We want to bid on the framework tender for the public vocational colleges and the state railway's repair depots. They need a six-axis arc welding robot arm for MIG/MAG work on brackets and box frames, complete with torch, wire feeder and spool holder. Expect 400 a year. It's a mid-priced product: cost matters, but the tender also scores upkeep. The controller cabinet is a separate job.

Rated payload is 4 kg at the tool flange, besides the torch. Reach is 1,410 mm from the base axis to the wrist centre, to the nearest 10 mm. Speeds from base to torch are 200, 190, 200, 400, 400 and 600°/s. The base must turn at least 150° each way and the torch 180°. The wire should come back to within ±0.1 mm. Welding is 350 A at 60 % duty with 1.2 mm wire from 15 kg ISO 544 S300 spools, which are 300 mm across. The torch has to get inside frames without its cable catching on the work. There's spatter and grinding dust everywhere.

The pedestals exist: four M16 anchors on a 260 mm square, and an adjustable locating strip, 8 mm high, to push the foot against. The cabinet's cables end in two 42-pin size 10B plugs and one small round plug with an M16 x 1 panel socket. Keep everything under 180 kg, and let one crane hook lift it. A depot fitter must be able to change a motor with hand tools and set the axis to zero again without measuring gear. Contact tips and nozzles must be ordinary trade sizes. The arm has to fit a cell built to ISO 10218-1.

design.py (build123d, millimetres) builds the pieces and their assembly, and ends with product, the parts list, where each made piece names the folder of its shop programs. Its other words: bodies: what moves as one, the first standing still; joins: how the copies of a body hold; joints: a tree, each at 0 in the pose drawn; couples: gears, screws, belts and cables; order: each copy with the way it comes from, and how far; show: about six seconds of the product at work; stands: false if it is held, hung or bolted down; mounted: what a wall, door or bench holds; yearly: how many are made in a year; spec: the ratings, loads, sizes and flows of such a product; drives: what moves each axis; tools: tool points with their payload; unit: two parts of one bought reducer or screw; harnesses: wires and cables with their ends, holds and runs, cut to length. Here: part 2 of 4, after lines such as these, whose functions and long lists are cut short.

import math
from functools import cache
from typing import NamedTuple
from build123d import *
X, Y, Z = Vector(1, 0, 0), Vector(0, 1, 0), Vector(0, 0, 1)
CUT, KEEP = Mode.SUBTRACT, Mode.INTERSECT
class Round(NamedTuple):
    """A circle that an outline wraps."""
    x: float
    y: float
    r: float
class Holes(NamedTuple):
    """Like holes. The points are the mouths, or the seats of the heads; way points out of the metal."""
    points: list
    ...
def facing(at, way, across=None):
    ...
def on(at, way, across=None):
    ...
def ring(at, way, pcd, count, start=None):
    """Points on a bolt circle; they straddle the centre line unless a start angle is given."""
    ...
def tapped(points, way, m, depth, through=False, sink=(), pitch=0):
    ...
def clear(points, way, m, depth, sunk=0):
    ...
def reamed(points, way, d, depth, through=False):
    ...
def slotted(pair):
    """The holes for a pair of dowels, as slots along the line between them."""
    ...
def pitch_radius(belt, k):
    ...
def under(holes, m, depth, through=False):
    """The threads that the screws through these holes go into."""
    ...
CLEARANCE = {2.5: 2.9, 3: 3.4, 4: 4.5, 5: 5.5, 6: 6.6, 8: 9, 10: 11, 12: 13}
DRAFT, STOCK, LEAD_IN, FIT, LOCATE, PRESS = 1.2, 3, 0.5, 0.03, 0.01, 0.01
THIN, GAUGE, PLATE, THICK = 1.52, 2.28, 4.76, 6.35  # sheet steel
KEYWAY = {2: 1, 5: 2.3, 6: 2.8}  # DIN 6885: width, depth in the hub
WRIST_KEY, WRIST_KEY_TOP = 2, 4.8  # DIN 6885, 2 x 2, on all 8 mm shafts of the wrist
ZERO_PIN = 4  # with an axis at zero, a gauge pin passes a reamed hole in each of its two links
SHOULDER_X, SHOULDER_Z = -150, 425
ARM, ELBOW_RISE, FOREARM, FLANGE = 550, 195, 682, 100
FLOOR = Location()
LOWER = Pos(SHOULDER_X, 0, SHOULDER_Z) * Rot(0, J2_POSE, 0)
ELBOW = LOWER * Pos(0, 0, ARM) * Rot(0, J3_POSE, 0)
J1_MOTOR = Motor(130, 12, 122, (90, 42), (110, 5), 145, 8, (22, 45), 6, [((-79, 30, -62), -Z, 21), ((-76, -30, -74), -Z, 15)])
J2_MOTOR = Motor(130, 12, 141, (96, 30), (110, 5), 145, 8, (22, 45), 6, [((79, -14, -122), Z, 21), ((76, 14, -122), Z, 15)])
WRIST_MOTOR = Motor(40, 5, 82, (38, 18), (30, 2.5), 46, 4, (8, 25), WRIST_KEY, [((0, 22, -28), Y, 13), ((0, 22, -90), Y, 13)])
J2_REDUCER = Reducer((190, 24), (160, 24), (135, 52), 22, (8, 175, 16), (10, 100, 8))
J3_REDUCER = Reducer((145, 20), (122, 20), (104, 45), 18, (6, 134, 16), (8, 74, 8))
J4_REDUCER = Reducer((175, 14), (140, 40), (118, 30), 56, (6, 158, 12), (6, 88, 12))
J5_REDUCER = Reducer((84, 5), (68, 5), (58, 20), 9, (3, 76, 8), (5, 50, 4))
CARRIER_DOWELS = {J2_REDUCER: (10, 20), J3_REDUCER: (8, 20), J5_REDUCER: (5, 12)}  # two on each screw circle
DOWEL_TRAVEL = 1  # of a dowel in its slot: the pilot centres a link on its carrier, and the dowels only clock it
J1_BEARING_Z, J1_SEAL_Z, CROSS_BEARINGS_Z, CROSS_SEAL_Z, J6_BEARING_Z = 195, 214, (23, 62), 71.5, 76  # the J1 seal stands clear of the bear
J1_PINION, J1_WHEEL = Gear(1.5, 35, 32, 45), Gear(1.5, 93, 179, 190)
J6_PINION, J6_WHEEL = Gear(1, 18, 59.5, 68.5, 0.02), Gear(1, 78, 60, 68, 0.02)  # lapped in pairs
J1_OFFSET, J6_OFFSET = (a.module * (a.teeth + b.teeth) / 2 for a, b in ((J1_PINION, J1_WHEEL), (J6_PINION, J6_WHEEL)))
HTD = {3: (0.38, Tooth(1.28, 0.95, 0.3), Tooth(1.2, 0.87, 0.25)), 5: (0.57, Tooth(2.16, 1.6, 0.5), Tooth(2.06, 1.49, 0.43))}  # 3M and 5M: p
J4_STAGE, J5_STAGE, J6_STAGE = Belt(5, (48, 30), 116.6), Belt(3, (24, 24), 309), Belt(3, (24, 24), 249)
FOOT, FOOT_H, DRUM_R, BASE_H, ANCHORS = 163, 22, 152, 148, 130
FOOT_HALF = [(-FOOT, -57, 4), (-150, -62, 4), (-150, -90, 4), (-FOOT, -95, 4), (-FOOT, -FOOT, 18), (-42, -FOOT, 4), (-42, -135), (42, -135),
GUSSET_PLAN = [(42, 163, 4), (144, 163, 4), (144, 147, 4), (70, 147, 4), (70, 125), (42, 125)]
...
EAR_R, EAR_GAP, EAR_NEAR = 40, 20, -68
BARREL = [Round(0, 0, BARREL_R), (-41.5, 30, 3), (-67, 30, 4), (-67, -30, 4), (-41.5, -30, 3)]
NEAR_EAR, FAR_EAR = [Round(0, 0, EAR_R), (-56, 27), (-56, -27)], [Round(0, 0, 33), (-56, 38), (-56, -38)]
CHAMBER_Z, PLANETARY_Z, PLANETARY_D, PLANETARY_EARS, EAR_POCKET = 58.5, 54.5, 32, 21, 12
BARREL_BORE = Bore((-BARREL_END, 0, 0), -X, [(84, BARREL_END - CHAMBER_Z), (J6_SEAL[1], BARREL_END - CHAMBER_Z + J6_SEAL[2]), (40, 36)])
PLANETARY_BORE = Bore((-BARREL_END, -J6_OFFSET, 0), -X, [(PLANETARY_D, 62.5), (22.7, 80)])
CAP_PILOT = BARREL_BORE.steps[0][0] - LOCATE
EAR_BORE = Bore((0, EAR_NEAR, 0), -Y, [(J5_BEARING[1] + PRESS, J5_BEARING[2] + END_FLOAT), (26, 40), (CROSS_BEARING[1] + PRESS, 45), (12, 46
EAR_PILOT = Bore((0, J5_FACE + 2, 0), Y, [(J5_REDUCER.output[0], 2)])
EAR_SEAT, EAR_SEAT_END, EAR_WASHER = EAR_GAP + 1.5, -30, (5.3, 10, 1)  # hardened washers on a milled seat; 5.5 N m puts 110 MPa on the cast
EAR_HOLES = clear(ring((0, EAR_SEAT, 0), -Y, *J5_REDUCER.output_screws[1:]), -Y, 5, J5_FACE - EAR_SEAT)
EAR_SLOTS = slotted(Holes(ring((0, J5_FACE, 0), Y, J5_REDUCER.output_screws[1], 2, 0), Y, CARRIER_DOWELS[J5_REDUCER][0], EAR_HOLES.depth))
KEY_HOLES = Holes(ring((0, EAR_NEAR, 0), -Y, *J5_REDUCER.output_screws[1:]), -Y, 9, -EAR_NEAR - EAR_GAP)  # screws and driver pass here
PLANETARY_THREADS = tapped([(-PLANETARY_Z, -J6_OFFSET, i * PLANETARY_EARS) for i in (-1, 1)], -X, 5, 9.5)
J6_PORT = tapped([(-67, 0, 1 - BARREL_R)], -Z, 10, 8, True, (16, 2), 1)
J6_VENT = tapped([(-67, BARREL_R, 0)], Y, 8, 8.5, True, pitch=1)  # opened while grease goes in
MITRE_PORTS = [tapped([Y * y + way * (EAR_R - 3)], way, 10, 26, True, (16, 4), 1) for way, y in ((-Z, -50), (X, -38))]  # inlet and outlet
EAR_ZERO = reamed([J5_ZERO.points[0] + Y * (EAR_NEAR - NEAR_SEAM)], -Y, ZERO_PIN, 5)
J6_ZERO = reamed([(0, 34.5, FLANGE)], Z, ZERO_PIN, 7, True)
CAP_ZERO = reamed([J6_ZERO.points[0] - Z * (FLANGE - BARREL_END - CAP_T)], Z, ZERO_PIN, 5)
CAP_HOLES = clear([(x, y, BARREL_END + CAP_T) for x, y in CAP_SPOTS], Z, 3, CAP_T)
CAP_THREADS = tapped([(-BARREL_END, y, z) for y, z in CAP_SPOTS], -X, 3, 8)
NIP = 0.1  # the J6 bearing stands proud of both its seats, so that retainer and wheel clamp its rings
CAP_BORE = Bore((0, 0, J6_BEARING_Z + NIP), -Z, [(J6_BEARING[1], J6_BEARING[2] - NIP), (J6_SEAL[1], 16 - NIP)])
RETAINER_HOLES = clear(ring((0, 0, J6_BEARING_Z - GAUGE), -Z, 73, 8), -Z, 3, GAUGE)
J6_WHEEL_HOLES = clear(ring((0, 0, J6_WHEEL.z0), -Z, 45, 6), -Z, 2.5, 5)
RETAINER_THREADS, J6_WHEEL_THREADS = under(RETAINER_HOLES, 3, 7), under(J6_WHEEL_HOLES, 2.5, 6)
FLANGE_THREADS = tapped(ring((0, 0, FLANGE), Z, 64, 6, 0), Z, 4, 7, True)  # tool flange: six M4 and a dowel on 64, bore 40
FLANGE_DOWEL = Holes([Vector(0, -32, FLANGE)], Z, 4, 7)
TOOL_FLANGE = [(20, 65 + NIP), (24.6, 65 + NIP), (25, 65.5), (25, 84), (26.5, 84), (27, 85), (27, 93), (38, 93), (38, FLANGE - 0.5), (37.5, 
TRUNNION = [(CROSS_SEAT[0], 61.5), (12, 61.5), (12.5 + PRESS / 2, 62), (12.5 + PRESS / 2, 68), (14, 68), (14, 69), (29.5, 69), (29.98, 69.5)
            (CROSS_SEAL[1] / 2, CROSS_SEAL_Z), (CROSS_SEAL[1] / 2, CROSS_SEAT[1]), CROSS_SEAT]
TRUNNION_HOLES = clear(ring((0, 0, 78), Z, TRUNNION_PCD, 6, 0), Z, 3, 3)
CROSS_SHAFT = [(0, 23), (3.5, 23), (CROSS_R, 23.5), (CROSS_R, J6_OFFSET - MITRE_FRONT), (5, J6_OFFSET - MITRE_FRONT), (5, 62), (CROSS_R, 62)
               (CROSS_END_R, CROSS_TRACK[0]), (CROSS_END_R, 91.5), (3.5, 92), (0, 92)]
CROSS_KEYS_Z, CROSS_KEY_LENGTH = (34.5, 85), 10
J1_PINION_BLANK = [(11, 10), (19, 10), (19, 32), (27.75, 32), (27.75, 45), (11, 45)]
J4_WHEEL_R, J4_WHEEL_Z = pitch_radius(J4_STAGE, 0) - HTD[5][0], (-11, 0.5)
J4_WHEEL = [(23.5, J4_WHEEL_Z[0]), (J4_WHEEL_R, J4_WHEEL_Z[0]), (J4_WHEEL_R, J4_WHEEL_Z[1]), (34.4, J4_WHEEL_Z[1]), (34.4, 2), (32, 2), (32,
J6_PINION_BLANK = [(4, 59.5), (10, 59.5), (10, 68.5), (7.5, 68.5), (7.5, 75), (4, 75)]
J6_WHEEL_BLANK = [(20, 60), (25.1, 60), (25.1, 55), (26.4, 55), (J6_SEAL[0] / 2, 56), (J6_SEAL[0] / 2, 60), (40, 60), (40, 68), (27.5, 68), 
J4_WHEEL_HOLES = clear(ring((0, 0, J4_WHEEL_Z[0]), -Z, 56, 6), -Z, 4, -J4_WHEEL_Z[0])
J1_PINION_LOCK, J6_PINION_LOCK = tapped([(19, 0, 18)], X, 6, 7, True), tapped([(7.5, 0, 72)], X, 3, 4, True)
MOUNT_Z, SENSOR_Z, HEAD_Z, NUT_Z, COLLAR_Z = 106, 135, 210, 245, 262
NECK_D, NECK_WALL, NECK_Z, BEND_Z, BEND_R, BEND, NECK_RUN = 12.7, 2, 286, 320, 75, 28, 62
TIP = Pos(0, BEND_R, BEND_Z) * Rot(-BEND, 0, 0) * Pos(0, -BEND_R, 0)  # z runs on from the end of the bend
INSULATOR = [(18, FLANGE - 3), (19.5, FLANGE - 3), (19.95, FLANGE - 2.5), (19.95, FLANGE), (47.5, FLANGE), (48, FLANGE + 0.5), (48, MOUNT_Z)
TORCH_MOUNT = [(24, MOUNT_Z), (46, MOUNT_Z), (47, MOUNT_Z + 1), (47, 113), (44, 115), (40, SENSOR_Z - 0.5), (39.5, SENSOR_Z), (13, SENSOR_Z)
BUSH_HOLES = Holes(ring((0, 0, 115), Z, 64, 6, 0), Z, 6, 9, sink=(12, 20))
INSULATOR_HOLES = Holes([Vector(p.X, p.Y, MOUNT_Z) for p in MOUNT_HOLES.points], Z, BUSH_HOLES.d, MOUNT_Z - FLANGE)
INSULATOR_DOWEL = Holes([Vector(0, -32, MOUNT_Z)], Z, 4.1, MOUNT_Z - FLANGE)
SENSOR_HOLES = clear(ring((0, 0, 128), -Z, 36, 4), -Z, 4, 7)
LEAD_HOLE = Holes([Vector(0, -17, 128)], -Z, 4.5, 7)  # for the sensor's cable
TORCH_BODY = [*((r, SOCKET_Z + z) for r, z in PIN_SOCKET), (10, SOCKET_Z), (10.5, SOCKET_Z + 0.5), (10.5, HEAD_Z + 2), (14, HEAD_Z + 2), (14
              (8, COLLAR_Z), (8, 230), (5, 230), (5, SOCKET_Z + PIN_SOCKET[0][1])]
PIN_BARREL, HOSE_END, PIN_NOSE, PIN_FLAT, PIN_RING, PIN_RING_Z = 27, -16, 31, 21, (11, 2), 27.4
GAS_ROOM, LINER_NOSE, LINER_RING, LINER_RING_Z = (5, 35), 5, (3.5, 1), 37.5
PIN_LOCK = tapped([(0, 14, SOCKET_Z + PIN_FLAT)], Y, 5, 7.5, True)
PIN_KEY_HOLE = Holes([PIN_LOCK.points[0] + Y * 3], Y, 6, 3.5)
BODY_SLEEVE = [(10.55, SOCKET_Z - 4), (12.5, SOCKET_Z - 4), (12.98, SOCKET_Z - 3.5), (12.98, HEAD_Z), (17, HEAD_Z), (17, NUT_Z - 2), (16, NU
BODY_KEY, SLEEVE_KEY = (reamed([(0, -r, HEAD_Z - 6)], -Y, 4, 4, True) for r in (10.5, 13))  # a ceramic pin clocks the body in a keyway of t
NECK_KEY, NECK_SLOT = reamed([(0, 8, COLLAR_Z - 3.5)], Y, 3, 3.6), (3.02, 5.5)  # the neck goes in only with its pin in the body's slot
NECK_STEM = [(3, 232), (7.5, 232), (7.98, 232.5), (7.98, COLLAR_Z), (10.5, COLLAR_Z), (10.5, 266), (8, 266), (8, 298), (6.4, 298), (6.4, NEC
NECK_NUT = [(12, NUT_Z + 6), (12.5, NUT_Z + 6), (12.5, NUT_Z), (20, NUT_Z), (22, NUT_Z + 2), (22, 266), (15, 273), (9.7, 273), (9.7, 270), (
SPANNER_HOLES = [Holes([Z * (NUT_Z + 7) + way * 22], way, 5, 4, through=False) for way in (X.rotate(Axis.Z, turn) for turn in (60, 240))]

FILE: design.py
NOZZLE_SLEEVE = [(6.4, 12), (8.7, 12), (8.7, 38), (8, 38), (8, 59.3), (7.3, 60), (7.3, 68), (6, 68), (6, NECK_RUN), (6.4, NECK_RUN)]
TIP_HOLDER = [(2.5, 54), (5, 54), (5, NECK_RUN), (6, NECK_RUN), (6, 68), (5.5, 68), (5.5, 79), (4.5, 82), (2.5, 82)]
TIP_THREAD, NECK_THREAD = tapped([(0, 0, 82)], Z, 6, 9), (10, 1, 10)  # the neck's: diameter, pitch, depth
GAS_HOLES = [Holes([Z * 70.5 + way * 5.5], way, 2, 11) for way in (X, Y)]
NOZZLE = [(8.15, 38), (9.5, 38), (9.5, 104), (8.5, 106), (7.5, 106), (7.5, 43), (8.15, 43)]
NOZZLE_THREAD = tapped([(0, 0, 43)], -Z, 16, 19, pitch=1)
WIRE_TIP, GROMMET_SIDE, SENSOR_FRONT = 110, -14, X.rotate(Axis.Z, 215)

# Wire feeder, in the elbow's frame. It is live, and stands on a laminate pad.
FEEDER_FRAME = [(-12, 232, 8), (-12, 205, 8), (2, FEEDER_Z + 4), (134, FEEDER_Z + 22, 6), (134, 250, 6), (92, 250, 6), (60, 234)]
FEEDER_MOTOR_AT, FEEDER_TILT, FEEDER_MOTOR = (74, -50, 213), 29, (68, 140)
FEEDER_AXIS = Pos(FEEDER_MOTOR_AT) * Rot(0, FEEDER_TILT - 90, 0)
KNOB_X, KNOB_Y, KNOB_Z = 113, -34, 270
GEARBOX_HOLES = clear([(44, -8, 156), (84, -8, 154), (112, -8, 238)], Y, 5, 8)
FEED_MOTOR_HOLES = clear([(x, -20, -9) for x in (-9, 9)], -Z, 4, 9, 6)
GEARBOX_THREADS, FEED_MOTOR_THREADS = under(GEARBOX_HOLES, 5, 11), under(FEED_MOTOR_HOLES, 4, 10)
KNOB_THREAD = tapped([(KNOB_X, KNOB_Y, KNOB_Z)], Z, 6, 16)
CRASH_SOCKET = (20, -4, ELBOW_RISE + 22)
ROLLS_X, ROLL_D, FEEDER_OUTLET, FEEDER_SOCKET = (71, 103), 30, 15, (14, 2, 150)
FEEDER_LOCK = tapped([(FEEDER_OUTLET + PIN_FLAT, 14, ELBOW_RISE)], Y, 5, 7.5, True)
GAS_WAY = Holes([Vector(FEEDER_OUTLET + GAS_ROOM[1] - 1.6, 0, ELBOW_RISE + 29)], Z, 3, 25)  # the unit's gas valve lies in it

# Spool holder; its turned pieces have z outward from the guide arm
SPOOL_X, SPOOL_Z, GUARD_R, GUARD_T, GUARD_WIDTH, GUARD_START, GUARD_TAIL = 53, 531, 160, 3, 100, 34, 44
GUIDE_Y = POST_Y - POST
SPOOL = on((SPOOL_X, GUIDE_Y - THICK, SPOOL_Z), -Y)
GUIDE_TURN, GUIDE_BEND, GUIDE_RADIUS, GUIDE_LIP = 33, 218, 7, 104  # the bend stands square to this direction
GUIDE_ARM = [(-37, 76, 4), (-87, -2, 4), (18, -70, 4), (36, -48, 10), (GUIDE_BEND - 12, -124), (GUIDE_BEND, -124), (GUIDE_BEND, -40), (GUIDE_BEND - 12, -40), (49, 26, 40)]
GUIDE_FLANGE = [(-124, -THICK), (-124, GUIDE_LIP, 6), (-66, GUIDE_LIP, 6), (-40, 14), (-40, -THICK)]
NIPPLE_AT = (-84, 62)
SPINDLE = [(0, -20), (5, -20), (6, -19), (6, 0), (15, 0), (15, 5), (9.95, 5), (9.95, 49), (6, 49), (6, 97), (5, 98), (0, 98)]
SPOOL_HUB = [(10.05, 5), (52, 5), (53, 6), (53, 11), (25, 12), (25, 99), (24, 107), (23, 108), (21.3, 108), (21.3, 104), (21, 104), (21, 74), (16, 74), (16, 50), (10.05, 50)]  # ISO 544 spool S300: bore 50.5, 103 wide, pin hole at 44.5
SPOOL_NUT = [(16, 82), (19.5, 82), (21, 83.5), (21, 108), (35, 108), (36, 109), (36, 118), (33, 121), (0, 121), (0, 112), (16, 112)]  # screws into the hub; on a spool it stands 7 further out
GUARD_HOLES = clear([(x, y, GUARD_T) for x, y in ((20, -52), (58, 10), (125, -45))], Z, 4, GUARD_T)
GUARD_THREADS = under(GUARD_HOLES, 4, THICK, True)
DRIVE_PIN = Holes([Vector(44.5, 0, 11.3)], Z, 8, 6.3)  # takes the spool along
NIPPLE = [(2.5, -17), (4.2, -23), (5, -23), (6, -22), (6, 0), (8.5, 0), (8.5, 49), (7.5, 50), (2.5, 50)]  # of acetal, with a flared mouth: it keeps the live wire off the guide arm
SPRING_Z, SPRING_LENGTH, SPRING_FREE, SPRING_D, SPRING_WIRE = 52, 28, 36, 24, 3.2  # 230 N

# Threads cut on the lathe: male, diameter, pitch, from, to
TURNED_THREADS = {"Torch body": [(True, 24, 1.5, COLLAR_Z, 249)], "Neck nut": [(False, 24, 1.5, NUT_Z + 6, COLLAR_Z)], "Spindle": [(True, 12, 1.75, -20, -4), (True, 12, 1.75, 98, 76)],
                  "Spool hub": [(False, 42, 2, 104, 80)], "Spool nut": [(True, 42, 2, 82, 104.5)], "Nipple": [(True, 12, 1.75, -23, -4)]}

# Cable clips: frame, screw, the way it comes from, the way to the loop, bundle
CLIP_LEG, TRUNK = 2, 18
CLIPS = {"base": (FLOOR, (128, 19, HANGER_Z), -Z, -Y, 22),
         "horn": (FLOOR, (-96, HORN_Y, 270), Y, Vector(-0.9, 0, -0.42), TRUNK),
         "low": (LOWER, (17, ARM_FAR, 255), Y, -X, TRUNK),
         "high": (LOWER, (17, ARM_FAR, 305), Y, -X, TRUNK),
         "lug": (ELBOW, (-143, CABLE_LUG_Y, 112), Y, Vector(0.3, 0, 0.95), TRUNK),
         "case": (ELBOW, (-108, CASE_R + 3, ELBOW_RISE), Y, Z, TRUNK),
         "torch": (ELBOW, (-33, -TRUNK / 2 - 2.3, ELBOW_RISE + TRUNK / 2 + 8), Y, -Z, TRUNK)}
ARM_CLIPS = list(CLIPS)[1:]
CLIP_THREADS = {name: tapped([at], way, 5, 9, name in ("low", "high", "torch")) for name, (_, at, way, _, _) in CLIPS.items()}
# Tie brackets: frame, screw, the way it comes from, the way to the upright
BRACKET_REACH, BRACKET_H, BRACKET_HALF, BRACKET_RADIUS = 14, 48, 7, 3
BRACKET_HEEL, BRACKET_SCREWS = -16, (0, -10)
BRACKETS = {"well": (FLOOR, (0, -43, WELL_Z), Z, Y),
            "liner": (ELBOW, (CASE_BACK + GEAR_COVER, 0, ELBOW_RISE - 38), X, Z)}
BRACKET_THREADS = {name: tapped([Vector(at) + leg * x for x in BRACKET_SCREWS], way, 5, 10, name == "liner") for name, (_, at, way, leg) in BRACKETS.items()}

# The threads and dowel holes in each casting
BASE_DOWELS = [reamed([p - Z * DUST_RING_T for p in DUST_RING_DOWELS.points], Z, DUST_RING_DOWELS.d, 11)]
TURRET_DOWELS = [reamed([(J1_ZERO.points[0].X, 0, DISC_Z)], -Z, ZERO_PIN, 10), J2_ZERO]
ARM_SLOTS = [slotted(Holes(ring((0, y, z), -Y, u.output_screws[1], 2, 0), -Y, CARRIER_DOWELS[u][0], 11, through=False)) for u, y, z in ((J2_REDUCER, J2_FACE, 0), (J3_REDUCER, J3_FACE, ARM))]
ARM_DOWELS = [reamed([(J2_ZERO_AT[0], ARM_NEAR, J2_ZERO_AT[1]), (J3_ZERO_AT[0], ARM_NEAR, ARM + J3_ZERO_AT[1])], -Y, ZERO_PIN, 10)]
ELBOW_DOWELS = [reamed([p - X * GEAR_COVER for p in COVER_DOWELS.points], X, 4, 9), J3_ZERO, J4_ZERO]
J3_ZERO_GUIDE = clear([(J3_ZERO_AT[0], 0, J3_ZERO_AT[1])], -Y, ZERO_PIN, ZERO_LUG_Y[0])._replace(through=False)
FOREARM_DOWELS = [ROOT_DOWEL, J5_ZERO]
SHELF_THREADS = [under(FEEDER_PAD_HOLES._replace(points=FEEDER_PAD_HOLES.points[k::2]), 6, 14, k == 1) for k in (0, 1)]
BASE_THREADS = [under(TUBE_HOLES, 4, 9), under(DUST_RING_HOLES, 6, 12), under(PAD_HOLES, 5, 9), under(LID_HOLES, 4, 9), under(SOCKET_PLATE_HOLES, 4, 8.5), under(BOARD_HOLES, 3, 7.5), CLIP_THREADS["base"],
                EARTH_THREAD, BOX_THREAD, J1_DRAIN]
TURRET_THREADS = [J1_CASE_THREADS, J2_CASE_THREADS, J1_MOTOR_THREADS, J2_MOTOR_THREADS, J1_PORT, J1_VENT, J2_PORTS, under(HOOD_HOLES, 4, 10), under(POST_HOLES, 8, 15), CLIP_THREADS["horn"], BRACKET_THREADS["well"]]
ELBOW_THREADS = [J3_CASE_THREADS, J3_MOTOR_THREADS, J4_CASE_THREADS, J3_PORT, J4_PORT, under(GEAR_COVER_HOLES, 5, 12), under(SLOTTED_RING_HOLES, 3, 6), under(TOP_BLOCK_HOLES, 4, 10.5, True),
                 under(SIDE_BLOCK_HOLES, 4, 10.5, True), *SHELF_THREADS, *ACCESSORY_THREADS, LIFT_THREAD, CLIP_THREADS["lug"], CLIP_THREADS["case"]]
FOREARM_THREADS = [J5_CASE_THREADS, TRUNNION_THREADS, under(NEAR_COVER_HOLES, 4, 8.5), under(FAR_COVER_HOLES, 4, 8.5), under(J5_PLATE_HOLES, 4, 8, True), under(J6_PLATE_HOLES, 4, 8, True)]


# ---------------------------------------------------------------- sketches and features

def level(z):
    return Plane.XY.offset(z)


def side(y):
    """Sketch in x and z; it looks toward -y."""
    return Plane.XZ.offset(-y)


def end(x):
    """Sketch in y and z; it looks toward +x."""
    return Plane.YZ.offset(x)


def outline(corners, inset=0):
    """A face through corners (x, y) or (x, y, radius) and round Rounds, drawn in by inset."""
    if sum(a[0] * b[1] - a[1] * b[0] for a, b in zip(corners, [*corners[1:], corners[0]])) < 0:
        corners = corners[::-1]
    wrap = [c.r if isinstance(c, Round) else 0 for c in corners]
    spots, ways, turns = [Vector(*c[:2]) for c in corners], [], []
    for k in range(len(corners)):
        run = spots[k] - spots[k - 1]
        ways.append(run.normalized().rotate(Axis.Z, math.degrees(math.asin((wrap[k - 1] - wrap[k]) / run.length))))
    for corner, spot, r, a, b in zip(corners, spots, wrap, ways, [*ways[1:], ways[0]]):
        if r:
            turns.append((spot + a.cross(Z) * (r - inset), a, spot + b.cross(Z) * (r - inset)))
            continue
        angle = math.atan2(a.cross(b).Z, a.dot(b))
        spot -= (a + b).cross(Z) * inset / (1 + a.dot(b))
        reach = max(corner[2] - inset * math.copysign(1, angle), min(corner[2], 3)) * math.tan(abs(angle) / 2) if len(corner) > 2 else 0
        turns.append((spot - a * reach, a, spot + b * reach))
    edges = []
    for k, (start, way, stop) in enumerate(turns):
        edges.append(Edge.make_line(turns[k - 1][2], start))
        if (stop - start).length > 1e-6:
            edges.append(Edge.make_tangent_arc(start, way, stop))
    return Face(Wire(edges))


def oblong(x0, x1, y0, y1, r=0):
    return [(x, y, r) if r else (x, y) for x, y in ((x0, y0), (x1, y0), (x1, y1), (x0, y1))]


def centred(p, wide, high, r):
    """A side view round a point."""
    return oblong(p.X - wide / 2, p.X + wide / 2, p.Z - high / 2, p.Z + high / 2, r)


def disc(r, x=0, y=0):
    return Face(Wire.make_circle(r, Plane((x, y, 0))))


def drafted(plane, face, depth, draft=DRAFT):
    """An extrusion that narrows as it leaves the plane, on either side of it."""
    solid = Solid.extrude_taper(face, (0, 0, abs(depth)), draft)
    return plane * (solid if depth > 0 else solid.mirror(Plane.XY))


def parted(face, near, far, parting=0):
    """A side view drawn out to y = near and y = far, with draft both ways from the parting."""
    return drafted(side(parting), face, parting - near).fuse(drafted(side(parting), face, parting - far))


def across(face, y0, y1, mode=Mode.ADD):
    extrude(side(y0) * face, y1 - y0, dir=Y, mode=mode)


def along(face, x0, x1, mode=Mode.ADD):
    extrude(end(x0) * face, x1 - x0, dir=X, mode=mode)


def upright(face, z0, z1, mode=Mode.ADD):
    extrude(level(z0) * face, z1 - z0, dir=Z, mode=mode)


def keyed(width, top, z0, z1, mode=Mode.ADD):
    """A parallel key, or its keyway, on +x."""
    upright(outline(oblong(0, top, -width / 2, width / 2)), z0, z1, mode)


def spun(profile):
    return Solid.revolve(Plane.XZ * outline(profile), 360, Axis.Z)


def rod(d, at, way, length):
    return Solid.make_cylinder(d / 2, length, Plane(origin=at, z_dir=way))


def drill(*patterns):
    tools = []
    for h in patterns:
        for p in h.points:
            tools.append(rod(h.d, p + h.way * 0.3, -h.way, h.depth + 0.3))
            if h.pitch and not h.through:
                tools.append(rod(round(h.d - h.pitch + 0.01, 1), p, -h.way, h.depth + 2 * h.pitch))
            if h.sink:
                tools.append(rod(h.sink[0], p, h.way, h.sink[1]))
    add(tools, mode=CUT)


def dowel_slots(*patterns):
    for h in patterns:
        slot = outline([Round(i * DOWEL_TRAVEL / 2, 0, h.d / 2) for i in (-1, 1)])
        for p in h.points:
            extrude(facing(p, h.way, h.lie) * slot, h.depth, dir=-h.way, mode=CUT)


def bore(*seats):
    for seat in seats:
        mouth = seat.steps[0][0] / 2 + LEAD_IN
        profile, top = [(0, 0), (mouth, 0)], LEAD_IN
        for d, depth in seat.steps:
            profile, top = [*profile, (d / 2, -top), (d / 2, -depth)], depth
        add(on(seat.at, seat.way) * spun([*profile, (0, -top)]), mode=CUT)


def flank(gear, r):
    """Half the angle that an involute tooth of 20 degrees takes up at the radius r."""
    pitch, pressure = gear.module * gear.teeth / 2, math.radians(20)
    roll = math.acos(min(pitch * math.cos(pressure) / r, 1))
    return (math.pi * gear.module / 2 - gear.backlash) / (2 * pitch) + math.tan(pressure) - pressure - math.tan(roll) + roll


def toothed(gear):
    """The face of a spur gear, with a tooth on +x."""
    pitch = gear.module * gear.teeth / 2
    root, tip = pitch - 1.25 * gear.module, pitch + gear.module
    low = max(pitch * math.cos(math.radians(20)), root + 0.25 * gear.module)
    edges, step = [], 2 * math.pi / gear.teeth
    half = [(root, flank(gear, low) + 0.2 * gear.module / root), *((r, flank(gear, r)) for r in (low, (low + tip) / 2, tip))]
    for k in range(gear.teeth):
        spots = [*((r, k * step - a) for r, a in half), *((r, k * step + a) for r, a in half[::-1]), (root, (k + 1) * step - half[0][1])]
        p = [Vector(r * math.cos(a), r * math.sin(a)) for r, a in spots]
        edges += [Edge.make_line(*p[:2]), Edge.make_three_point_arc(*p[1:4]), Edge.make_line(*p[3:5]), Edge.make_three_point_arc(*p[4:7]), Edge.make_line(*p[6:8]), Edge.make_line(*p[7:])]
    return Face(Wire(edges))


def grooved(belt, k):
    """The face of an HTD pulley, with a land on +x: each groove flares into the tip circle."""
    land, groove, _ = HTD[belt.pitch]
    tip = pitch_radius(belt, k) - land
    with BuildSketch() as face:
        Circle(tip)
        with PolarLocations(tip - groove.deep + groove.r, belt.teeth[k], 180 / belt.teeth[k]):
            Circle(groove.r, mode=CUT)
        fillet([v for v in face.vertices() if abs(v.Y) > 0.01], groove.blend)
    return face.face()

# ---------------------------------------------------------------- castings: outer form with stock, cored rooms, machining

@cache
def base_form():
    with BuildPart() as gusset:
        add(drafted(level(-STOCK), outline(GUSSET_PLAN), 145))
        across(outline(GUSSET_SIDE), 100, 170, KEEP)
        mirror(about=Plane.YZ)
        mirror(about=Plane.XZ)
    with BuildPart() as rib:
        add(drafted(level(10), outline(oblong(140, 190, -6, 6)), 105))
        across(outline(RIB_SIDE), -10, 10, KEEP)
    with BuildPart() as form:
        add(drafted(level(-STOCK), outline(FOOT_HALF + [(c[0], -c[1], *c[2:]) for c in FOOT_HALF[::-1]]), FOOT_H + STOCK))
        add(drafted(level(-STOCK), disc(DRUM_R), BASE_H + 2 * STOCK))
        add(drafted(level(-STOCK), outline(oblong(100, BOX_END + 2 * STOCK, -BOX_HALF - 2, BOX_HALF + 2, 5)), BOX_H + STOCK))
        add(drafted(level(BOX_H), outline(oblong(*TOWER_X, 2 - BOX_HALF, BOX_HALF - 2, 8)), TOWER_H + STOCK - BOX_H))
        add(gusset.part)
        add([Rot(0, 0, turn) * rib.part for turn in RIB_TURNS])
        add(spun([(0, DECK_Z + 3 + STOCK), (88, DECK_Z + 3 + STOCK), (92, 106, 4), (130, 106, 6), (132, 160), (0, 160)]), mode=CUT)  # the reducer's well
        add(drafted(level(100), outline(oblong(-13, 13, 80, 140)), DECK_Z + 2 - 100, 3))  # rib for the drain
        split(bisect_by=end(BOX_END + STOCK), keep=Keep.BOTTOM)
    return form.part


@cache
def base_rooms():
    inner = BOX_HALF - BASE_WALL
    with BuildPart() as rooms:
        add(spun([(0, -10), (DRUM_R - BASE_WALL, -10), (DRUM_R - BASE_WALL - 2, DECK_UNDER - 2, 8), (24, DECK_UNDER - 2), (24, 125), (0, 125)]))
        along(outline(oblong(-inner + 8, inner - 8, BASE_WALL, DECK_UNDER - 8, 10)), 110, 170)
        across(outline(oblong(158, BOX_END - 12, BASE_WALL, BOX_H - BASE_WALL, 6)), -inner, inner)
        along(outline(oblong(-inner + 8, inner - 8, 18, BOX_H - 18, 8)), 260, BOX_END + 10)
        upright(outline(oblong(TOWER_X[0] + 11, TOWER_X[1] - 11, -52, 52, 6)), 100, LEDGE_Z)
        upright(outline(oblong(TOWER_X[0] + 11, TOWER_X[1] - 11, -65, 65, 4)), LEDGE_Z, TOWER_H + 10)
        upright(outline(oblong(117, 150, -14, 43, 6)), HANGER_Z, DECK_UNDER, CUT)  # hanger for the cable clip and the earth screw
        upright(outline(oblong(-10, 10, 47, 150, 4)), DECK_UNDER - 4, DECK_UNDER, CUT)
    return rooms.part


def make_base():
    with BuildPart() as base:
        add(base_form())
        add(base_rooms(), mode=CUT)
        upright(outline(oblong(-200, BOX_END, -200, 200)), 0, TOWER_H, KEEP)
        upright(disc(DRUM_R), BASE_H, TOWER_H, CUT)
        upright(disc(100), DECK_BORE.at[2], BASE_H, CUT)
        across(outline(oblong(-PAD_X - 14, PAD_X + 14, -20, PAD_SIZE[1] + 6, 9.5)), -170, PAD_Y, CUT)
        along(outline(oblong(-DRAIN_WIDTH / 2, DRAIN_WIDTH / 2, -1, DRAIN_H)), -170, -120, CUT)
        across(outline(oblong(-DRAIN_WIDTH / 2, DRAIN_WIDTH / 2, -1, DRAIN_H)), -170, 170, CUT)
        bore(DECK_BORE, TUBE_SEAT)
        mouth = GLAND_D / 2 + GLAND_LEAD * math.tan(math.radians(GLAND_ANGLE))
        add(level(DECK_UNDER) * Solid.make_cone(mouth, GLAND_D / 2, GLAND_LEAD), mode=CUT)
        with BuildSketch(level(DECK_Z)):
            with Locations((0, sum(SUMP_Y) / 2)):
                SlotCenterToCenter(SUMP_Y[1] - SUMP_Y[0], SUMP_WIDTH, rotation=90)
        extrude(amount=J1_DRAIN.points[0].Z - DECK_Z, mode=CUT)
        add(on(DRAIN_WAY.points[0] - Y * DRAIN_WAY.depth, -Y) * spun([(0, 0), (DRAIN_WAY.d / 2, 0), (0, 2.6)]), mode=CUT)  # the drill's point
        drill(DRAIN_WAY, ANCHOR_HOLES, WEEP_HOLES, J1_CARRIER_HOLES, *BASE_THREADS, *BASE_DOWELS)
    return base.part


def tub(wall):
    """The leaning shell that braces the cheek."""
    sections = []
    for z, front in TUB_ROWS:
        plane = Plane((CHEEK_BACK - 3, 0, z))
        arc = Edge.make_ellipse(CHEEK_BACK - 3 - front - wall, TUB_DEPTH - wall, plane, 180, 270)
        sections.append(Wire([arc, Edge.make_line(arc @ 1, plane.origin), Edge.make_line(plane.origin, arc @ 0)]))
    return Solid.make_loft(sections, True)


@cache
def turret_form():
    half = J2_MOTOR.frame / 2
    with BuildPart() as pocket:
        add(tub(TUB_WALL))
        across(outline([(x + TUB_WALL, z) for z, x in TUB_ROWS] + [(CHEEK_BACK, z) for z, _ in TUB_ROWS[::-1]]), 0, CHEEK_NEAR)
        across(outline(oblong(-270, CHEEK_BACK - 12, TURRET_TOP, 440)), -120, 60, KEEP)
        across(outline(CHEEK_RECESS), CHEEK_NEAR, 40)
    with BuildPart() as form:
        add(drafted(side(0), outline(CHEEK), 4 - CHEEK_FAR))
        add(tub(0))
        add(pocket.part, mode=CUT)
        across(outline(TUB_RIM), -120, CHEEK_NEAR, CUT)
        across(outline(oblong(-270, -190, TUB_RIM[2][1], 450)), -120, -0.5, CUT)
        along(outline(TUB_BACK), CHEEK_BACK - 13, CHEEK_BACK - 2)
        add(drafted(side(40), disc(CHEEK_R - 3, SHOULDER_X, SHOULDER_Z), 40 - CHEEK_FAR - STOCK))
        across(outline(oblong(SHOULDER_X - half, SHOULDER_X + half, SHOULDER_Z - half, SHOULDER_Z + half, 12)), J2_PAD - STOCK, 20)
        add(drafted(side(ZERO_LUG_Y[0]), outline(J2_ZERO_LUG), ZERO_LUG_Y[0] - ZERO_LUG_Y[1]))
        add(spun(TURRET_DRUM))
        upright(outline(J1_DOG), BASE_H, DISC_Z + 3)
        across(outline(FRONT_RIB), *FRONT_RIB_Y)
        add(drafted(side(45), outline(STOP_HORN), 45 - HORN_Y))
        add(drafted(side(45), outline(BACK_STOP), -67))
        add(parted(outline(oblong(CHEEK_BACK - 6, WELL_END + 2, 181, WELL_TOP + STOCK + 1, 4)), -WELL_HALF, WELL_HALF))
        add(drafted(side(12 - WELL_HALF), outline(POST_BOSS), 12 - WELL_HALF - POST_Y + STOCK))
    return form.part


@cache
def turret_rooms():
    with BuildPart() as rooms:
        add(spun(TURRET_HOLLOW))
        upright(outline(oblong(CHEEK_BACK - 10, 200, 2 - WELL_HALF, WELL_HALF - 2, 10)), WELL_Z - 11, 260, CUT)
        upright(disc(38, J1_OFFSET), 165, 260, CUT)
        add([rod(24, p + Z * 10, -Z, 34) for p in J1_MOTOR_THREADS.points + J1_PORT.points + J1_VENT.points + BRACKET_THREADS["well"].points[1:]], mode=CUT)
        add(spun([(0, 140), (88, 140), (88, J1_SEAT + 20), (75, J1_SEAT + 20), (75, J1_SEAT + 39), (25, J1_SEAT + 39), (25, 240), (0, 240)]))
        upright(outline(oblong(CHEEK_BACK, WELL_END - 10, 12 - WELL_HALF, WELL_HALF - 12, 12)), WELL_Z + STOCK, 290)
        across(disc(J2_REDUCER.body[0] / 2 - STOCK, SHOULDER_X, SHOULDER_Z), CHEEK_FAR - 25, CHEEK_FAR + 10)
        across(disc(52, SHOULDER_X, SHOULDER_Z), 7, CHEEK_FAR)
        across(disc(J2_MOTOR_BORE.steps[-1][0] / 2 - STOCK, SHOULDER_X, SHOULDER_Z), J2_PAD - 10, CHEEK_NEAR)
        upright(disc(J1_MOTOR_BORE.steps[-1][0] / 2 - STOCK, J1_OFFSET), WELL_Z - J1_MOTOR_BORE.steps[-1][1] + STOCK, WELL_TOP)
    return rooms.part


def make_turret():
    with BuildPart() as turret:
        add(turret_form())
        add(turret_rooms(), mode=CUT)
        upright(disc(DUST_RING_BORE / 2), J1_SEAT - STOCK, J1_SEAT, CUT)
        upright(outline(WELL_FLOOR), WELL_Z, WELL_Z + 2 * STOCK, CUT)
        upright(outline(WELL_RIM), WELL_TOP, WELL_TOP + 2 * STOCK, CUT)
        across(disc(CHEEK_R, SHOULDER_X, SHOULDER_Z), CHEEK_FAR, CHEEK_FAR + 10, CUT)
        across(outline(oblong(SHOULDER_X - 66, SHOULDER_X + 66, SHOULDER_Z - 66, SHOULDER_Z + 66, 12)), J2_PAD - STOCK, J2_PAD, CUT)
        across(outline(oblong(-30, 50, POST_Z[0] - 2, 320)), POST_Y - 10, POST_Y, CUT)
        bore(J1_BORE, J1_MOTOR_BORE, J2_BORE, J2_MOTOR_BORE)
        drill(*TURRET_THREADS, *TURRET_DOWELS, WELL_DRAIN)
    return turret.part


@cache
def lower_arm_form():
    with BuildPart() as form:
        add(parted(outline(ARM_SIDE), ARM_NEAR, ARM_FAR + 4, ARM_PARTING))
        along(outline(ARM_BACK), -120, 120, KEEP)
        fillet([e for e in form.edges() if min(e.position_at(t).Y for t in (0, 1)) > 115 and abs(e.center().X) + abs(e.center().Z - ARM / 2) // 300 > 0.5], 13)
        fillet(form.faces().sort_by(Axis.Y)[0].edges(), 3)
        for holes in (FRONT_BUFFERS, BACK_BUFFERS):
            for p in holes.points:
                x0, x1 = sorted((p.X + 2 * holes.way.X, p.X - 22 * holes.way.X))
                add(parted(outline(oblong(x0, x1, p.Z - 16, p.Z + 16, 3)), ARM_NEAR + 3, BUFFER_Y + 16, ARM_PARTING))
        add([drafted(side(ARM_NEAR - 1), outline([(*c, 3) for c in corners]), -POCKET_DEPTH - 1, 4) for corners in RIB_POCKETS], mode=CUT)
        for seat in ARM_BORES:
            d, depth = seat.steps[1]
            add(drafted(side(ARM_NEAR - 1), disc(d / 2 - STOCK, 0, seat.at[2]), STOCK - depth - 1, 3), mode=CUT)
            add(drafted(side(ARM_NEAR), disc(GREASE_CUP[0] / 2, 0, seat.at[2]), -seat.steps[2][1] - GREASE_CUP[1], 3), mode=CUT)
    return form.part


@cache
def lower_arm_rooms():
    with BuildPart() as rooms:
        along(outline(ARM_HOLLOW), 10 - ARM_HALF, ARM_HALF - 10)
        fillet([e for f in rooms.faces().filter_by(Axis.X) for e in f.edges()], 4)
        add([rod(seat.steps[0][0] - 2 * STOCK, Vector(seat.at) + Y * 5, -Y, 20) for seat in CORE_BORES])
    return rooms.part


def make_lower_arm():
    with BuildPart() as arm:
        add(lower_arm_form())
        add(lower_arm_rooms(), mode=CUT)
        bore(*ARM_BORES, *CORE_BORES)
        dowel_slots(*ARM_SLOTS)
        drill(*ARM_PORTS, *ARM_DOWELS, J2_CARRIER_HOLES, J3_CARRIER_HOLES, FRONT_BUFFERS, BACK_BUFFERS, BOSS_THREADS, CLIP_THREADS["low"], CLIP_THREADS["high"])
    return arm.part


@cache
def elbow_form():
    with BuildPart() as ribs:
        add(parted(outline(ELBOW_WEB), J3_PAD + 2, CHEEK_FAR - 3))
        add(drafted(side(0), outline(ELBOW_WEDGE), -WEDGE_Y))
        for (y0, y1), corners in ELBOW_POCKETS:
            across(outline(corners), y0, y1, CUT)
        add(drafted(side(CHEEK_FAR), outline(ELBOW_RECESS), CHEEK_FAR - 8, 2), mode=CUT)
    with BuildPart() as form:
        along(outline(GEAR_CASE), CASE_FRONT, CASE_BACK + STOCK)
        fillet(form.faces().sort_by(Axis.X)[0].edges(), 5)
        along(disc(COLLAR_R, 0, ELBOW_RISE), COLLAR_X - STOCK, CASE_FRONT)
        add(on((CASE_FRONT, J4_Y, J4_Z), -X) * spun([(0, -2), (30, -2), (28, 7, 3), (0, 7)]))
        add(ribs.part)
        add(on((0, 0, 0), Y) * spun([(0, J3_PAD - STOCK), (67, J3_PAD - STOCK), (76, 0), (74.5, CHEEK_FAR + STOCK), (0, CHEEK_FAR + STOCK)]))
        add(drafted(side(0), outline(J3_ZERO_LUG), -ZERO_LUG_Y[1]))
        add([drafted(side(y), outline(oblong(*view, 5)), reach) for y, view, reach in CASE_BOSSES])
        add(drafted(side(46), outline(STOP_LUG), 46 - BUFFER_Y - 14))
        across(outline(STOP_FINGER), BUFFER_Y - 12, BUFFER_Y + 12)
        add(drafted(side(46), outline(CABLE_LUG), 46 - CABLE_LUG_Y))
        add(drafted(side(90), outline(oblong(-122, -94, ELBOW_RISE - 12, ELBOW_RISE + 30, 5)), 87 - CASE_R))
    return form.part


@cache
def elbow_rooms():
    with BuildPart() as rooms:
        along(outline(GEAR_CASE, CASE_WALL), J4_SEAT + 18, CASE_BACK + 10)
        along(outline(LIFT_BOSS), J4_SEAT, LIFT_THREAD.points[0].X + 14, CUT)
        along(disc(32, J4_Y - 10, J4_Z - 6), CASE_FRONT + 10, CASE_BACK)
        along(disc(J4_REDUCER.body[0] / 2 - STOCK, 0, ELBOW_RISE), CASE_FRONT, CASE_BACK)
        along(disc(J4_BORE.steps[1][0] / 2 - STOCK, 0, ELBOW_RISE), COLLAR_X - 10, J4_SEAT - STOCK)
        across(disc(J3_REDUCER.body[0] / 2 - STOCK), J3_PAD + 19, CHEEK_FAR + 10)
    return rooms.part


def make_elbow_housing():
    with BuildPart() as elbow:
        add(elbow_form())
        add(elbow_rooms(), mode=CUT)
        split(bisect_by=end(COLLAR_X))
        along(outline(GEAR_CASE, -1), CASE_BACK, CASE_BACK + STOCK, CUT)
        across(disc(80), CHEEK_FAR, CHEEK_FAR + STOCK, CUT)
        across(disc(80), J3_PAD - STOCK, J3_PAD, CUT)
        upright(outline(oblong(-20, 110, -20, 60)), SHELF_Z, SHELF_Z + 10, CUT)
        upright(outline(oblong(-200, CASE_FRONT - 1, -30, 30)), ELBOW_RISE + BLOCK_SEAT, 320, CUT)
        across(outline(oblong(-210, CASE_FRONT - 1, ELBOW_RISE - 27.5, ELBOW_RISE + 40, 9.5)), -110, -BLOCK_SEAT, CUT)
        bore(J3_BORE, J3_MOTOR_BORE, J4_BORE)
        drill(*ELBOW_THREADS, *ELBOW_DOWELS, J3_ZERO_GUIDE)
    return elbow.part


def chamber(points, inset):
    """The opening of a belt chamber, with a boss at each point."""
    with BuildSketch() as opening:
        add(outline(COVER_RIM, inset))
        with Locations(*[(p.X, p.Z) for p in points]):
            Circle(6.5, mode=CUT)
    return opening.faces().sort_by(SortBy.AREA)[-1]


@cache
def forearm_form():
    flange = ROOT_X - ROOT_T
    with BuildPart() as ribs:
        add(parted(outline(oblong(flange - 24, ROOT_X, -5, 5)), -80, 80))
        add(parted(outline(oblong(flange - 24, ROOT_X, -80, 80)), -4, 4))
        add(on((flange + 1, 0, 0), -X, Vector(0, 1, 1)) * spun(ROOT_RIB), mode=KEEP)
    with BuildPart() as form:
        add(parted(outline(FOREARM_SIDE), NEAR_SEAM - STOCK, FAR_SEAM + STOCK))
        upright(outline(FOREARM_PLAN), -80, 110, KEEP)
        along(outline(NECK), 380, ROOT_X)
        along(disc(75), flange, ROOT_X + STOCK)
        add(ribs.part)
        upright(outline(oblong(-100, FORK_END, FORK_NEAR, FORK_FAR, 30)), -80, 110, CUT)
        across(disc(NOSE_R - 1), J5_FLANGE - 8, FORK_FAR + 1)
    return form.part


@cache
def forearm_rooms():
    with BuildPart() as rooms:
        across(chamber(NEAR_COVER_HOLES.points + J5_ZERO.points, CHAMBER_WALL), NEAR_SEAM - 10, J6_SEAT + 1)
        across(chamber(FAR_COVER_HOLES.points, CHAMBER_WALL), J5_SEAT - 1, FAR_SEAM + 10)
        across(outline(oblong(-60, STEP_X, -80, 110)), NEAR_FLOOR - 2, FAR_FLOOR, CUT)
        across(outline(MOTOR_BAY), J6_SEAT + 8, J5_SEAT - 8)
        for p, y0, y1 in ((J6_MOTOR_AT, NEAR_SEAM, 0), (J5_MOTOR_AT, 0, FAR_SEAM)):
            across(outline(centred(p, *MOTOR_PAD)), p.Y - 2, p.Y + 2, CUT)
            across(outline(centred(p, *MOTOR_WINDOW, 4)), y0, y1)
        across(outline(HAND_HOLE), NEAR_SEAM, FAR_SEAM)
        along(outline(NECK, 9), 390, ROOT_X - ROOT_T)
        across(outline(TIE_BRIDGE), -4, 4, CUT)
        along(disc(ROOT_BORE.steps[0][0] / 2 - STOCK), 440, ROOT_X + 10)
        along(disc(FORK_WINDOW / 2, 0, FORK_WINDOW_Z), FORK_END - 5, FORK_END + 15)
        across(disc(TRUNNION_BORE.steps[1][0] / 2 - STOCK), NEAR_SEAM, FORK_NEAR + 5)
        across(disc(J5_REDUCER.body[0] / 2 - STOCK), J5_FACE, FAR_SEAM)
    return rooms.part


def make_forearm():
    with BuildPart() as forearm:
        add(forearm_form())
        add(forearm_rooms(), mode=CUT)
        for y in (NEAR_SEAM - 10, FAR_SEAM):
            across(outline(oblong(-60, 420, -90, 110)), y, y + 10, CUT)
        across(outline(centred(J6_MOTOR_AT, *MOTOR_SEAT)), NEAR_SEAM, J6_SEAT, CUT)
        across(outline(centred(J5_MOTOR_AT, *MOTOR_SEAT)), J5_SEAT, FAR_SEAM, CUT)
        split(bisect_by=end(ROOT_X), keep=Keep.BOTTOM)
        bore(J5_BORE, TRUNNION_BORE, ROOT_BORE)
        add([rod(SEAT_D, p, -X, ROOT_SEAT) for p in ROOT_SEATS], mode=CUT)
        drill(ROOT_HOLES, *FOREARM_THREADS, *FOREARM_DOWELS)
    return forearm.part


@cache
def cover_form(near):
    seam, out = (NEAR_SEAM, -1) if near else (FAR_SEAM, 1)
    with BuildPart() as form:
        loft([side(seam - out * STOCK) * outline(COVER_RIM, 1.5), side(seam + out * 4) * outline(COVER_RIM, 1.8), side(seam + out * COVER_DEPTH) * outline(COVER_FACE)], ruled=True)
    return form.part


@cache
def cover_room(near):
    seam, out, screws = (NEAR_SEAM, -1, NEAR_COVER_HOLES) if near else (FAR_SEAM, 1, FAR_COVER_HOLES)
    with BuildPart() as room:
        loft([side(seam - out * (STOCK + 1)) * outline(COVER_RIM, CHAMBER_WALL), side(seam + out * 2) * outline(COVER_RIM, CHAMBER_WALL + 0.5),
              side(seam + out * (COVER_DEPTH - COVER_WALL)) * outline(COVER_FACE, 3)], ruled=True)
        add([drafted(side(seam + out * COVER_DEPTH), disc(7, p.X, p.Z), out * (COVER_DEPTH + 6), 2) for p in screws.points], mode=CUT)
    return room.part


def make_near_cover():
    with BuildPart() as cover:
        add(cover_form(True))
        add(cover_room(True), mode=CUT)
        split(bisect_by=side(NEAR_SEAM))
        drill(NEAR_COVER_HOLES, RIM_RELIEF, JACK_THREADS)
    return cover.part


def make_far_cover():
    with BuildPart() as cover:
        add(cover_form(False))
        add(cover_room(False), mode=CUT)
        split(bisect_by=side(FAR_SEAM), keep=Keep.BOTTOM)
        drill(FAR_COVER_HOLES)
    return cover.part


@cache
def wrist_form():
    with BuildPart() as form:
        across(outline(NEAR_EAR), EAR_NEAR - STOCK, -EAR_GAP)
        fillet(form.faces().sort_by(Axis.Y)[-1].edges().sort_by(Axis.X)[1:], 6)
        across(outline(FAR_EAR), EAR_GAP, EAR_PILOT.at[1] + STOCK)
        along(outline(BARREL), -BARREL_END - STOCK, -BARREL_BACK)
    return form.part


@cache
def wrist_rooms():
    with BuildPart() as rooms:
        along(disc(BARREL_BORE.steps[0][0] / 2 - STOCK), -BARREL_END - 10, -BARREL_END + BARREL_BORE.steps[0][1] - STOCK)
        along(disc(EAR_GAP - STOCK), -BARREL_END, -40)
    return rooms.part

def make_wrist_body():
    with BuildPart() as wrist:
        add(wrist_form())
        add(wrist_rooms(), mode=CUT)
        across(outline(oblong(-BARREL_END, 60, -60, 60)), EAR_NEAR, 60, KEEP)
        across(outline(oblong(2 - BARREL_BACK, 60, -60, 60)), EAR_PILOT.at[1], 60, CUT)
        across(outline(oblong(EAR_SEAT_END, 60, -60, 60)), 0, EAR_SEAT, CUT)
        bore(BARREL_BORE, PLANETARY_BORE, EAR_BORE, EAR_PILOT)
        with BuildSketch(end(-BARREL_END)):
            with Locations((-J6_OFFSET, 0)):
                SlotCenterToCenter(2 * PLANETARY_EARS, EAR_POCKET, rotation=90)
        extrude(amount=BARREL_END - PLANETARY_Z, mode=CUT)
        drill(EAR_HOLES, KEY_HOLES, PLANETARY_THREADS, CAP_THREADS, J6_PORT, J6_VENT, *MITRE_PORTS, EAR_ZERO)
        dowel_slots(EAR_SLOTS)
    return wrist.part


# ---------------------------------------------------------------- turned, milled and bent pieces

def turned(profile, *holes):
    with BuildPart() as piece:
        revolve(Plane.XZ * outline(profile), Axis.Z)
        if holes:
            drill(*holes)
    return piece.part


def spur_gear(blank, gear, *holes, key=0):
    """A gear on its turned blank; the keyway is that of DIN 6885."""
    with BuildPart() as piece:
        upright(toothed(gear), -100, 100)
        revolve(Plane.XZ * outline([(r + (r >= gear.module * (gear.teeth / 2 + 1)), z) for r, z in blank]), Axis.Z, mode=KEEP)
        if key:
            keyed(key, blank[0][0] + KEYWAY[key], -100, 100, CUT)
        drill(*holes)
    return piece.part


def make_guard_tube():
    return turned(GUARD_TUBE, TUBE_HOLES)


def make_seal_collar():
    return turned(SEAL_COLLAR)


def make_j1_pinion():
    return spur_gear(J1_PINION_BLANK, J1_PINION, J1_PINION_LOCK, key=J1_MOTOR.key)


def make_j4_wheel():  # toothed belt wheel, HTD 5M
    with BuildPart() as wheel:
        upright(grooved(J4_STAGE, 0), -20, 20)
        revolve(Plane.XZ * outline([(r + (r == J4_WHEEL_R), z) for r, z in J4_WHEEL]), Axis.Z, mode=KEEP)
        drill(J4_WHEEL_HOLES)
    return wheel.part


def make_j6_pinion():
    return spur_gear(J6_PINION_BLANK, J6_PINION, J6_PINION_LOCK, key=WRIST_KEY)


def make_j6_wheel():
    return spur_gear(J6_WHEEL_BLANK, J6_WHEEL, J6_WHEEL_HOLES)


def make_j4_adapter():
    return turned(J4_ADAPTER, ADAPTER_HOLES, J4_MOTOR_THREADS)


def make_j4_hub():
    return turned(J4_HUB, HUB_HOLES, HUB_THREADS, LINER_THREADS, HUB_DOWEL, HUB_ZERO)


def make_j4_liner():
    return turned(J4_LINER, LINER_HOLES)


def make_trunnion():
    return turned(TRUNNION, TRUNNION_HOLES)


def make_cross_shaft():
    with BuildPart() as shaft:
        revolve(Plane.XZ * outline(CROSS_SHAFT), Axis.Z)
        with BuildSketch(end(WRIST_KEY_TOP - WRIST_KEY)):
            with Locations(*[(0, z) for z in CROSS_KEYS_Z]):
                SlotOverall(CROSS_KEY_LENGTH, WRIST_KEY, rotation=90)
        extrude(amount=WRIST_KEY, mode=CUT)
    return shaft.part


def make_tool_flange():
    return turned(TOOL_FLANGE, FLANGE_THREADS, FLANGE_DOWEL, J6_ZERO, J6_WHEEL_THREADS)


def make_insulator():
    return turned(INSULATOR, INSULATOR_HOLES, INSULATOR_DOWEL)


def make_torch_mount():
    return turned(TORCH_MOUNT, BUSH_HOLES, SENSOR_HOLES, LEAD_HOLE)


def make_torch_body():
    wide, deep = NECK_SLOT
    with BuildPart() as body:
        revolve(Plane.XZ * outline(TORCH_BODY), Axis.Z)
        upright(outline(oblong(-wide / 2, wide / 2, 0, 14)), COLLAR_Z - deep, COLLAR_Z, CUT)
        drill(PIN_LOCK, BODY_KEY)
    return body.part


def make_body_sleeve():
    """Keeps the welding voltage off the collision sensor."""
    return turned(BODY_SLEEVE, PIN_KEY_HOLE, SLEEVE_KEY)


def make_neck_stem():
    return turned(NECK_STEM, NECK_KEY)


def make_neck_nut():
    """Of laminate, so that the hand and the work meet nothing live."""
    return turned(NECK_NUT, *SPANNER_HOLES)


def make_spindle():
    return turned(SPINDLE)


def make_spool_hub():
    return turned(SPOOL_HUB, DRIVE_PIN)


def make_spool_nut():
    return turned(SPOOL_NUT)


def make_nipple():
    return turned(NIPPLE)


def neck_tube(outer, inner, start, run):
    bent = TIP.position
    with BuildPart() as tube:
        with BuildLine() as path:
            Line((0, 0, start), (0, 0, BEND_Z))
            TangentArc((0, 0, BEND_Z), bent, tangent=Z)
            Line(bent, (TIP * Pos(0, 0, run)).position)
        with BuildSketch(level(start)):
            Circle(outer / 2)
            Circle(inner / 2, mode=CUT)
        sweep(path=path.line)
    return tube.part


def make_swan_neck():
    tube = neck_tube(NECK_D, NECK_D - 2 * NECK_WALL, NECK_Z, NECK_RUN)
    with BuildPart() as neck:
        add(tube)
        add(TIP * rod(NECK_THREAD[0], (0, 0, NECK_RUN), -Z, NECK_THREAD[2]), mode=CUT)
    return neck.part


def make_gear_cover():
    with BuildPart() as cover:
        along(outline(GEAR_CASE), CASE_BACK, CASE_BACK + GEAR_COVER)
        bore(J4_MOTOR_BORE, LINER_BORE, BELT_WINDOW)
        drill(GEAR_COVER_HOLES, ADAPTER_THREAD, BRACKET_THREADS["liner"], COVER_DOWEL_HOLE)
        dowel_slots(COVER_DOWEL_SLOT)
    return cover.part


def make_wrist_cap():
    with BuildPart() as cap:
        upright(outline(BARREL), BARREL_END, BARREL_END + CAP_T)
        upright(disc(CAP_PILOT / 2), J6_BEARING_Z + NIP, BARREL_END)
        bore(CAP_BORE)
        drill(CAP_HOLES, RETAINER_THREADS, CAP_ZERO)
    return cap.part


def make_zero_block():
    long, wide, high = BLOCK_SIZE
    with BuildPart() as block:
        upright(outline(oblong(-long / 2, long / 2, -wide / 2, wide / 2, 2)), 0, high)
        drill(BLOCK_HOLES, BLOCK_GUIDE)
    return block.part


def make_feeder_pad():
    with BuildPart() as pad:
        upright(outline(FEEDER_PAD), SHELF_Z, FEEDER_Z)
        drill(FEEDER_PAD_HOLES, FEEDER_THREADS)
    return pad.part


def make_drag_spring():
    return turned(oblong(SPRING_D / 2 - SPRING_WIRE, SPRING_D / 2, 0, SPRING_LENGTH))


def make_spool_post():
    half = POST / 2
    with BuildPart() as post:
        upright(outline(oblong(-half, half, -half, half, POST_R)), 0, POST_Z[1] - POST_Z[0])
        upright(outline(oblong(POST_WALL - half, half - POST_WALL, POST_WALL - half, half - POST_WALL, POST_R - POST_WALL)), 0, POST_Z[1] - POST_Z[0], CUT)
        drill(*POST_DRILLING)
    return post.part


# ---------------------------------------------------------------- sheet pieces

def make_dust_ring():
    with BuildPart() as plate:
        upright(disc(DRUM_R), BASE_H, BASE_H + DUST_RING_T)
        upright(outline(J1_STOP), BASE_H, BASE_H + DUST_RING_T)
        upright(disc(DUST_RING_BORE / 2), BASE_H, BASE_H + DUST_RING_T, CUT)
        drill(DUST_RING_HOLES, RING_DOWEL_HOLE, J1_STOP_THREADS, J1_ZERO)
        dowel_slots(RING_DOWEL_SLOT)
    return plate.part


def make_stop_buffer():
    back = -DRUM_R - 2
    half = [(STOP_END - STOP_FRONT, STOP_HALF + STOP_PAD, 2), (back, STOP_HALF + STOP_PAD), (back, STOP_HALF), (STOP_END, STOP_HALF, 1)]
    with BuildPart() as buffer:
        upright(outline(half + [(c[0], -c[1], *c[2:]) for c in half[::-1]]), BASE_H, BASE_H + STOP_BUFFER_T)
        drill(J1_STOP_HOLES)
    return buffer.part


def make_datum_pad():
    with BuildPart() as pad:
        upright(outline(oblong(-PAD_SIZE[0] / 2, PAD_SIZE[0] / 2, 0, PAD_SIZE[1], 3)), 0, PLATE)
        drill(clear([(0, y, PLATE) for y in PAD_SCREWS], Z, 5, PLATE))
    return pad.part


def make_battery_lid():
    with BuildPart() as lid:
        upright(outline(oblong(*TOWER_X, 1 - BOX_HALF, BOX_HALF - 1, 8)), TOWER_H, TOWER_H + GAUGE)
        drill(LID_HOLES)
    return lid.part


def make_socket_plate():
    wide, high = INLET_CUT[0] / 2, INLET_CUT[1] / 2
    with BuildPart() as plate:
        along(outline(oblong(-BOX_HALF, BOX_HALF, 2, BOX_H - 1, 6)), BOX_END, BOX_END + PLATE)
        for y in INLETS_Y:
            along(outline(oblong(y - wide, y + wide, INLET_Z - high, INLET_Z + high, 3)), BOX_END, BOX_END + PLATE, CUT)
        drill(SOCKET_PLATE_HOLES, INLET_THREADS, FEEDER_INLET)
    return plate.part


def hood_slot(x, y):
    return (disc(HOOD_GROMMET[1] / 2, x, y) + outline(oblong(HOOD_FRONT - 1, x, y - HOOD_SLOT / 2, y + HOOD_SLOT / 2))).face()


def make_motor_hood():
    r, t, top, foot, (flank_exit, roof_exit) = HOOD_RADIUS, THIN, HOOD_TOP, WELL_TOP, HOOD_EXITS
    half = [(HOOD_HALF, top, r + t), (HOOD_HALF, foot + t, r), (WELL_HALF, foot + t), (WELL_HALF, foot), (HOOD_HALF - t, foot, r + t), (HOOD_HALF - t, top - t, r)]
    with BuildPart() as hood:
        along(outline(half + [(-c[0], *c[1:]) for c in half[::-1]]), HOOD_FRONT, WELL_END)
        across(outline(HOOD_SIDE), -WELL_HALF, WELL_HALF, KEEP)
        across(hood_slot(flank_exit.X, flank_exit.Z), 0, WELL_HALF, CUT)
        upright(hood_slot(roof_exit.X, roof_exit.Y), top - t, top, CUT)
        drill(HOOD_HOLES)
    return hood.part


def make_tie_bracket():
    back, front, r = BRACKET_HEEL, BRACKET_REACH, BRACKET_RADIUS
    with BuildPart() as bracket:
        across(outline([(back, 0), (front, 0, r + GAUGE), (front, BRACKET_H), (front - GAUGE, BRACKET_H), (front - GAUGE, GAUGE, r), (back, GAUGE)]), -BRACKET_HALF, BRACKET_HALF)
        drill(BRACKET_HOLES)
    return bracket.part


def make_slotted_ring():
    with BuildPart() as plate:
        with BuildSketch():
            Circle(COLLAR_R)
            Circle(76.5, mode=CUT)
            for turn in range(45, 360, 90):
                SlotArc(Edge.make_circle(SLOT_R, start_angle=turn - SLOT_ARC / 2, end_angle=turn + SLOT_ARC / 2), SLOT_WIDTH, mode=CUT)
            with PolarLocations(SLOTTED_RING_PCD / 2, 4):
                Circle(CLEARANCE[3] / 2, mode=CUT)
        extrude(amount=SLOTTED_RING_T)
    return plate.part


def make_dust_washer():
    return make_sleeve(*DUST_WASHER)


def make_motor_plate():
    with BuildPart() as plate:
        with BuildSketch():
            RectangleRounded(*MOTOR_PLATE, 4)
            Circle(WRIST_MOTOR.spigot[0] / 2 + 0.15, mode=CUT)
            with Locations(*PLATE_SLOTS):
                SlotCenterToCenter(4, CLEARANCE[4], mode=CUT)  # tensions the belt
        extrude(amount=PLATE)
        drill(MOTOR_PLATE_THREADS)
    return plate.part


def make_retainer():
    return turned(oblong(31, 39.8, J6_BEARING_Z - GAUGE, J6_BEARING_Z), RETAINER_HOLES)


def make_guide_arm():
    inner = GUIDE_BEND + GUIDE_RADIUS
    with BuildPart() as arm:
        across(outline([(GUIDE_BEND - 1, -THICK), (inner + THICK, -THICK, GUIDE_RADIUS + THICK), (inner + THICK, GUIDE_LIP), (inner, GUIDE_LIP), (inner, 0, GUIDE_RADIUS), (GUIDE_BEND - 1, 0)]), -130, -30)
        along(outline(GUIDE_FLANGE), GUIDE_BEND - 1, inner + THICK, KEEP)
        upright(outline(GUIDE_ARM), -THICK, 0)
        drill(clear([(0, 0, 0)], Z, 12, THICK), clear([(inner + THICK, *NIPPLE_AT)], X, 12, THICK), GUARD_THREADS)
    return arm.part


def make_guard_disc():
    return turned(oblong(16, GUARD_R - GUARD_T - 0.05, 0, GUARD_T), GUARD_HOLES)
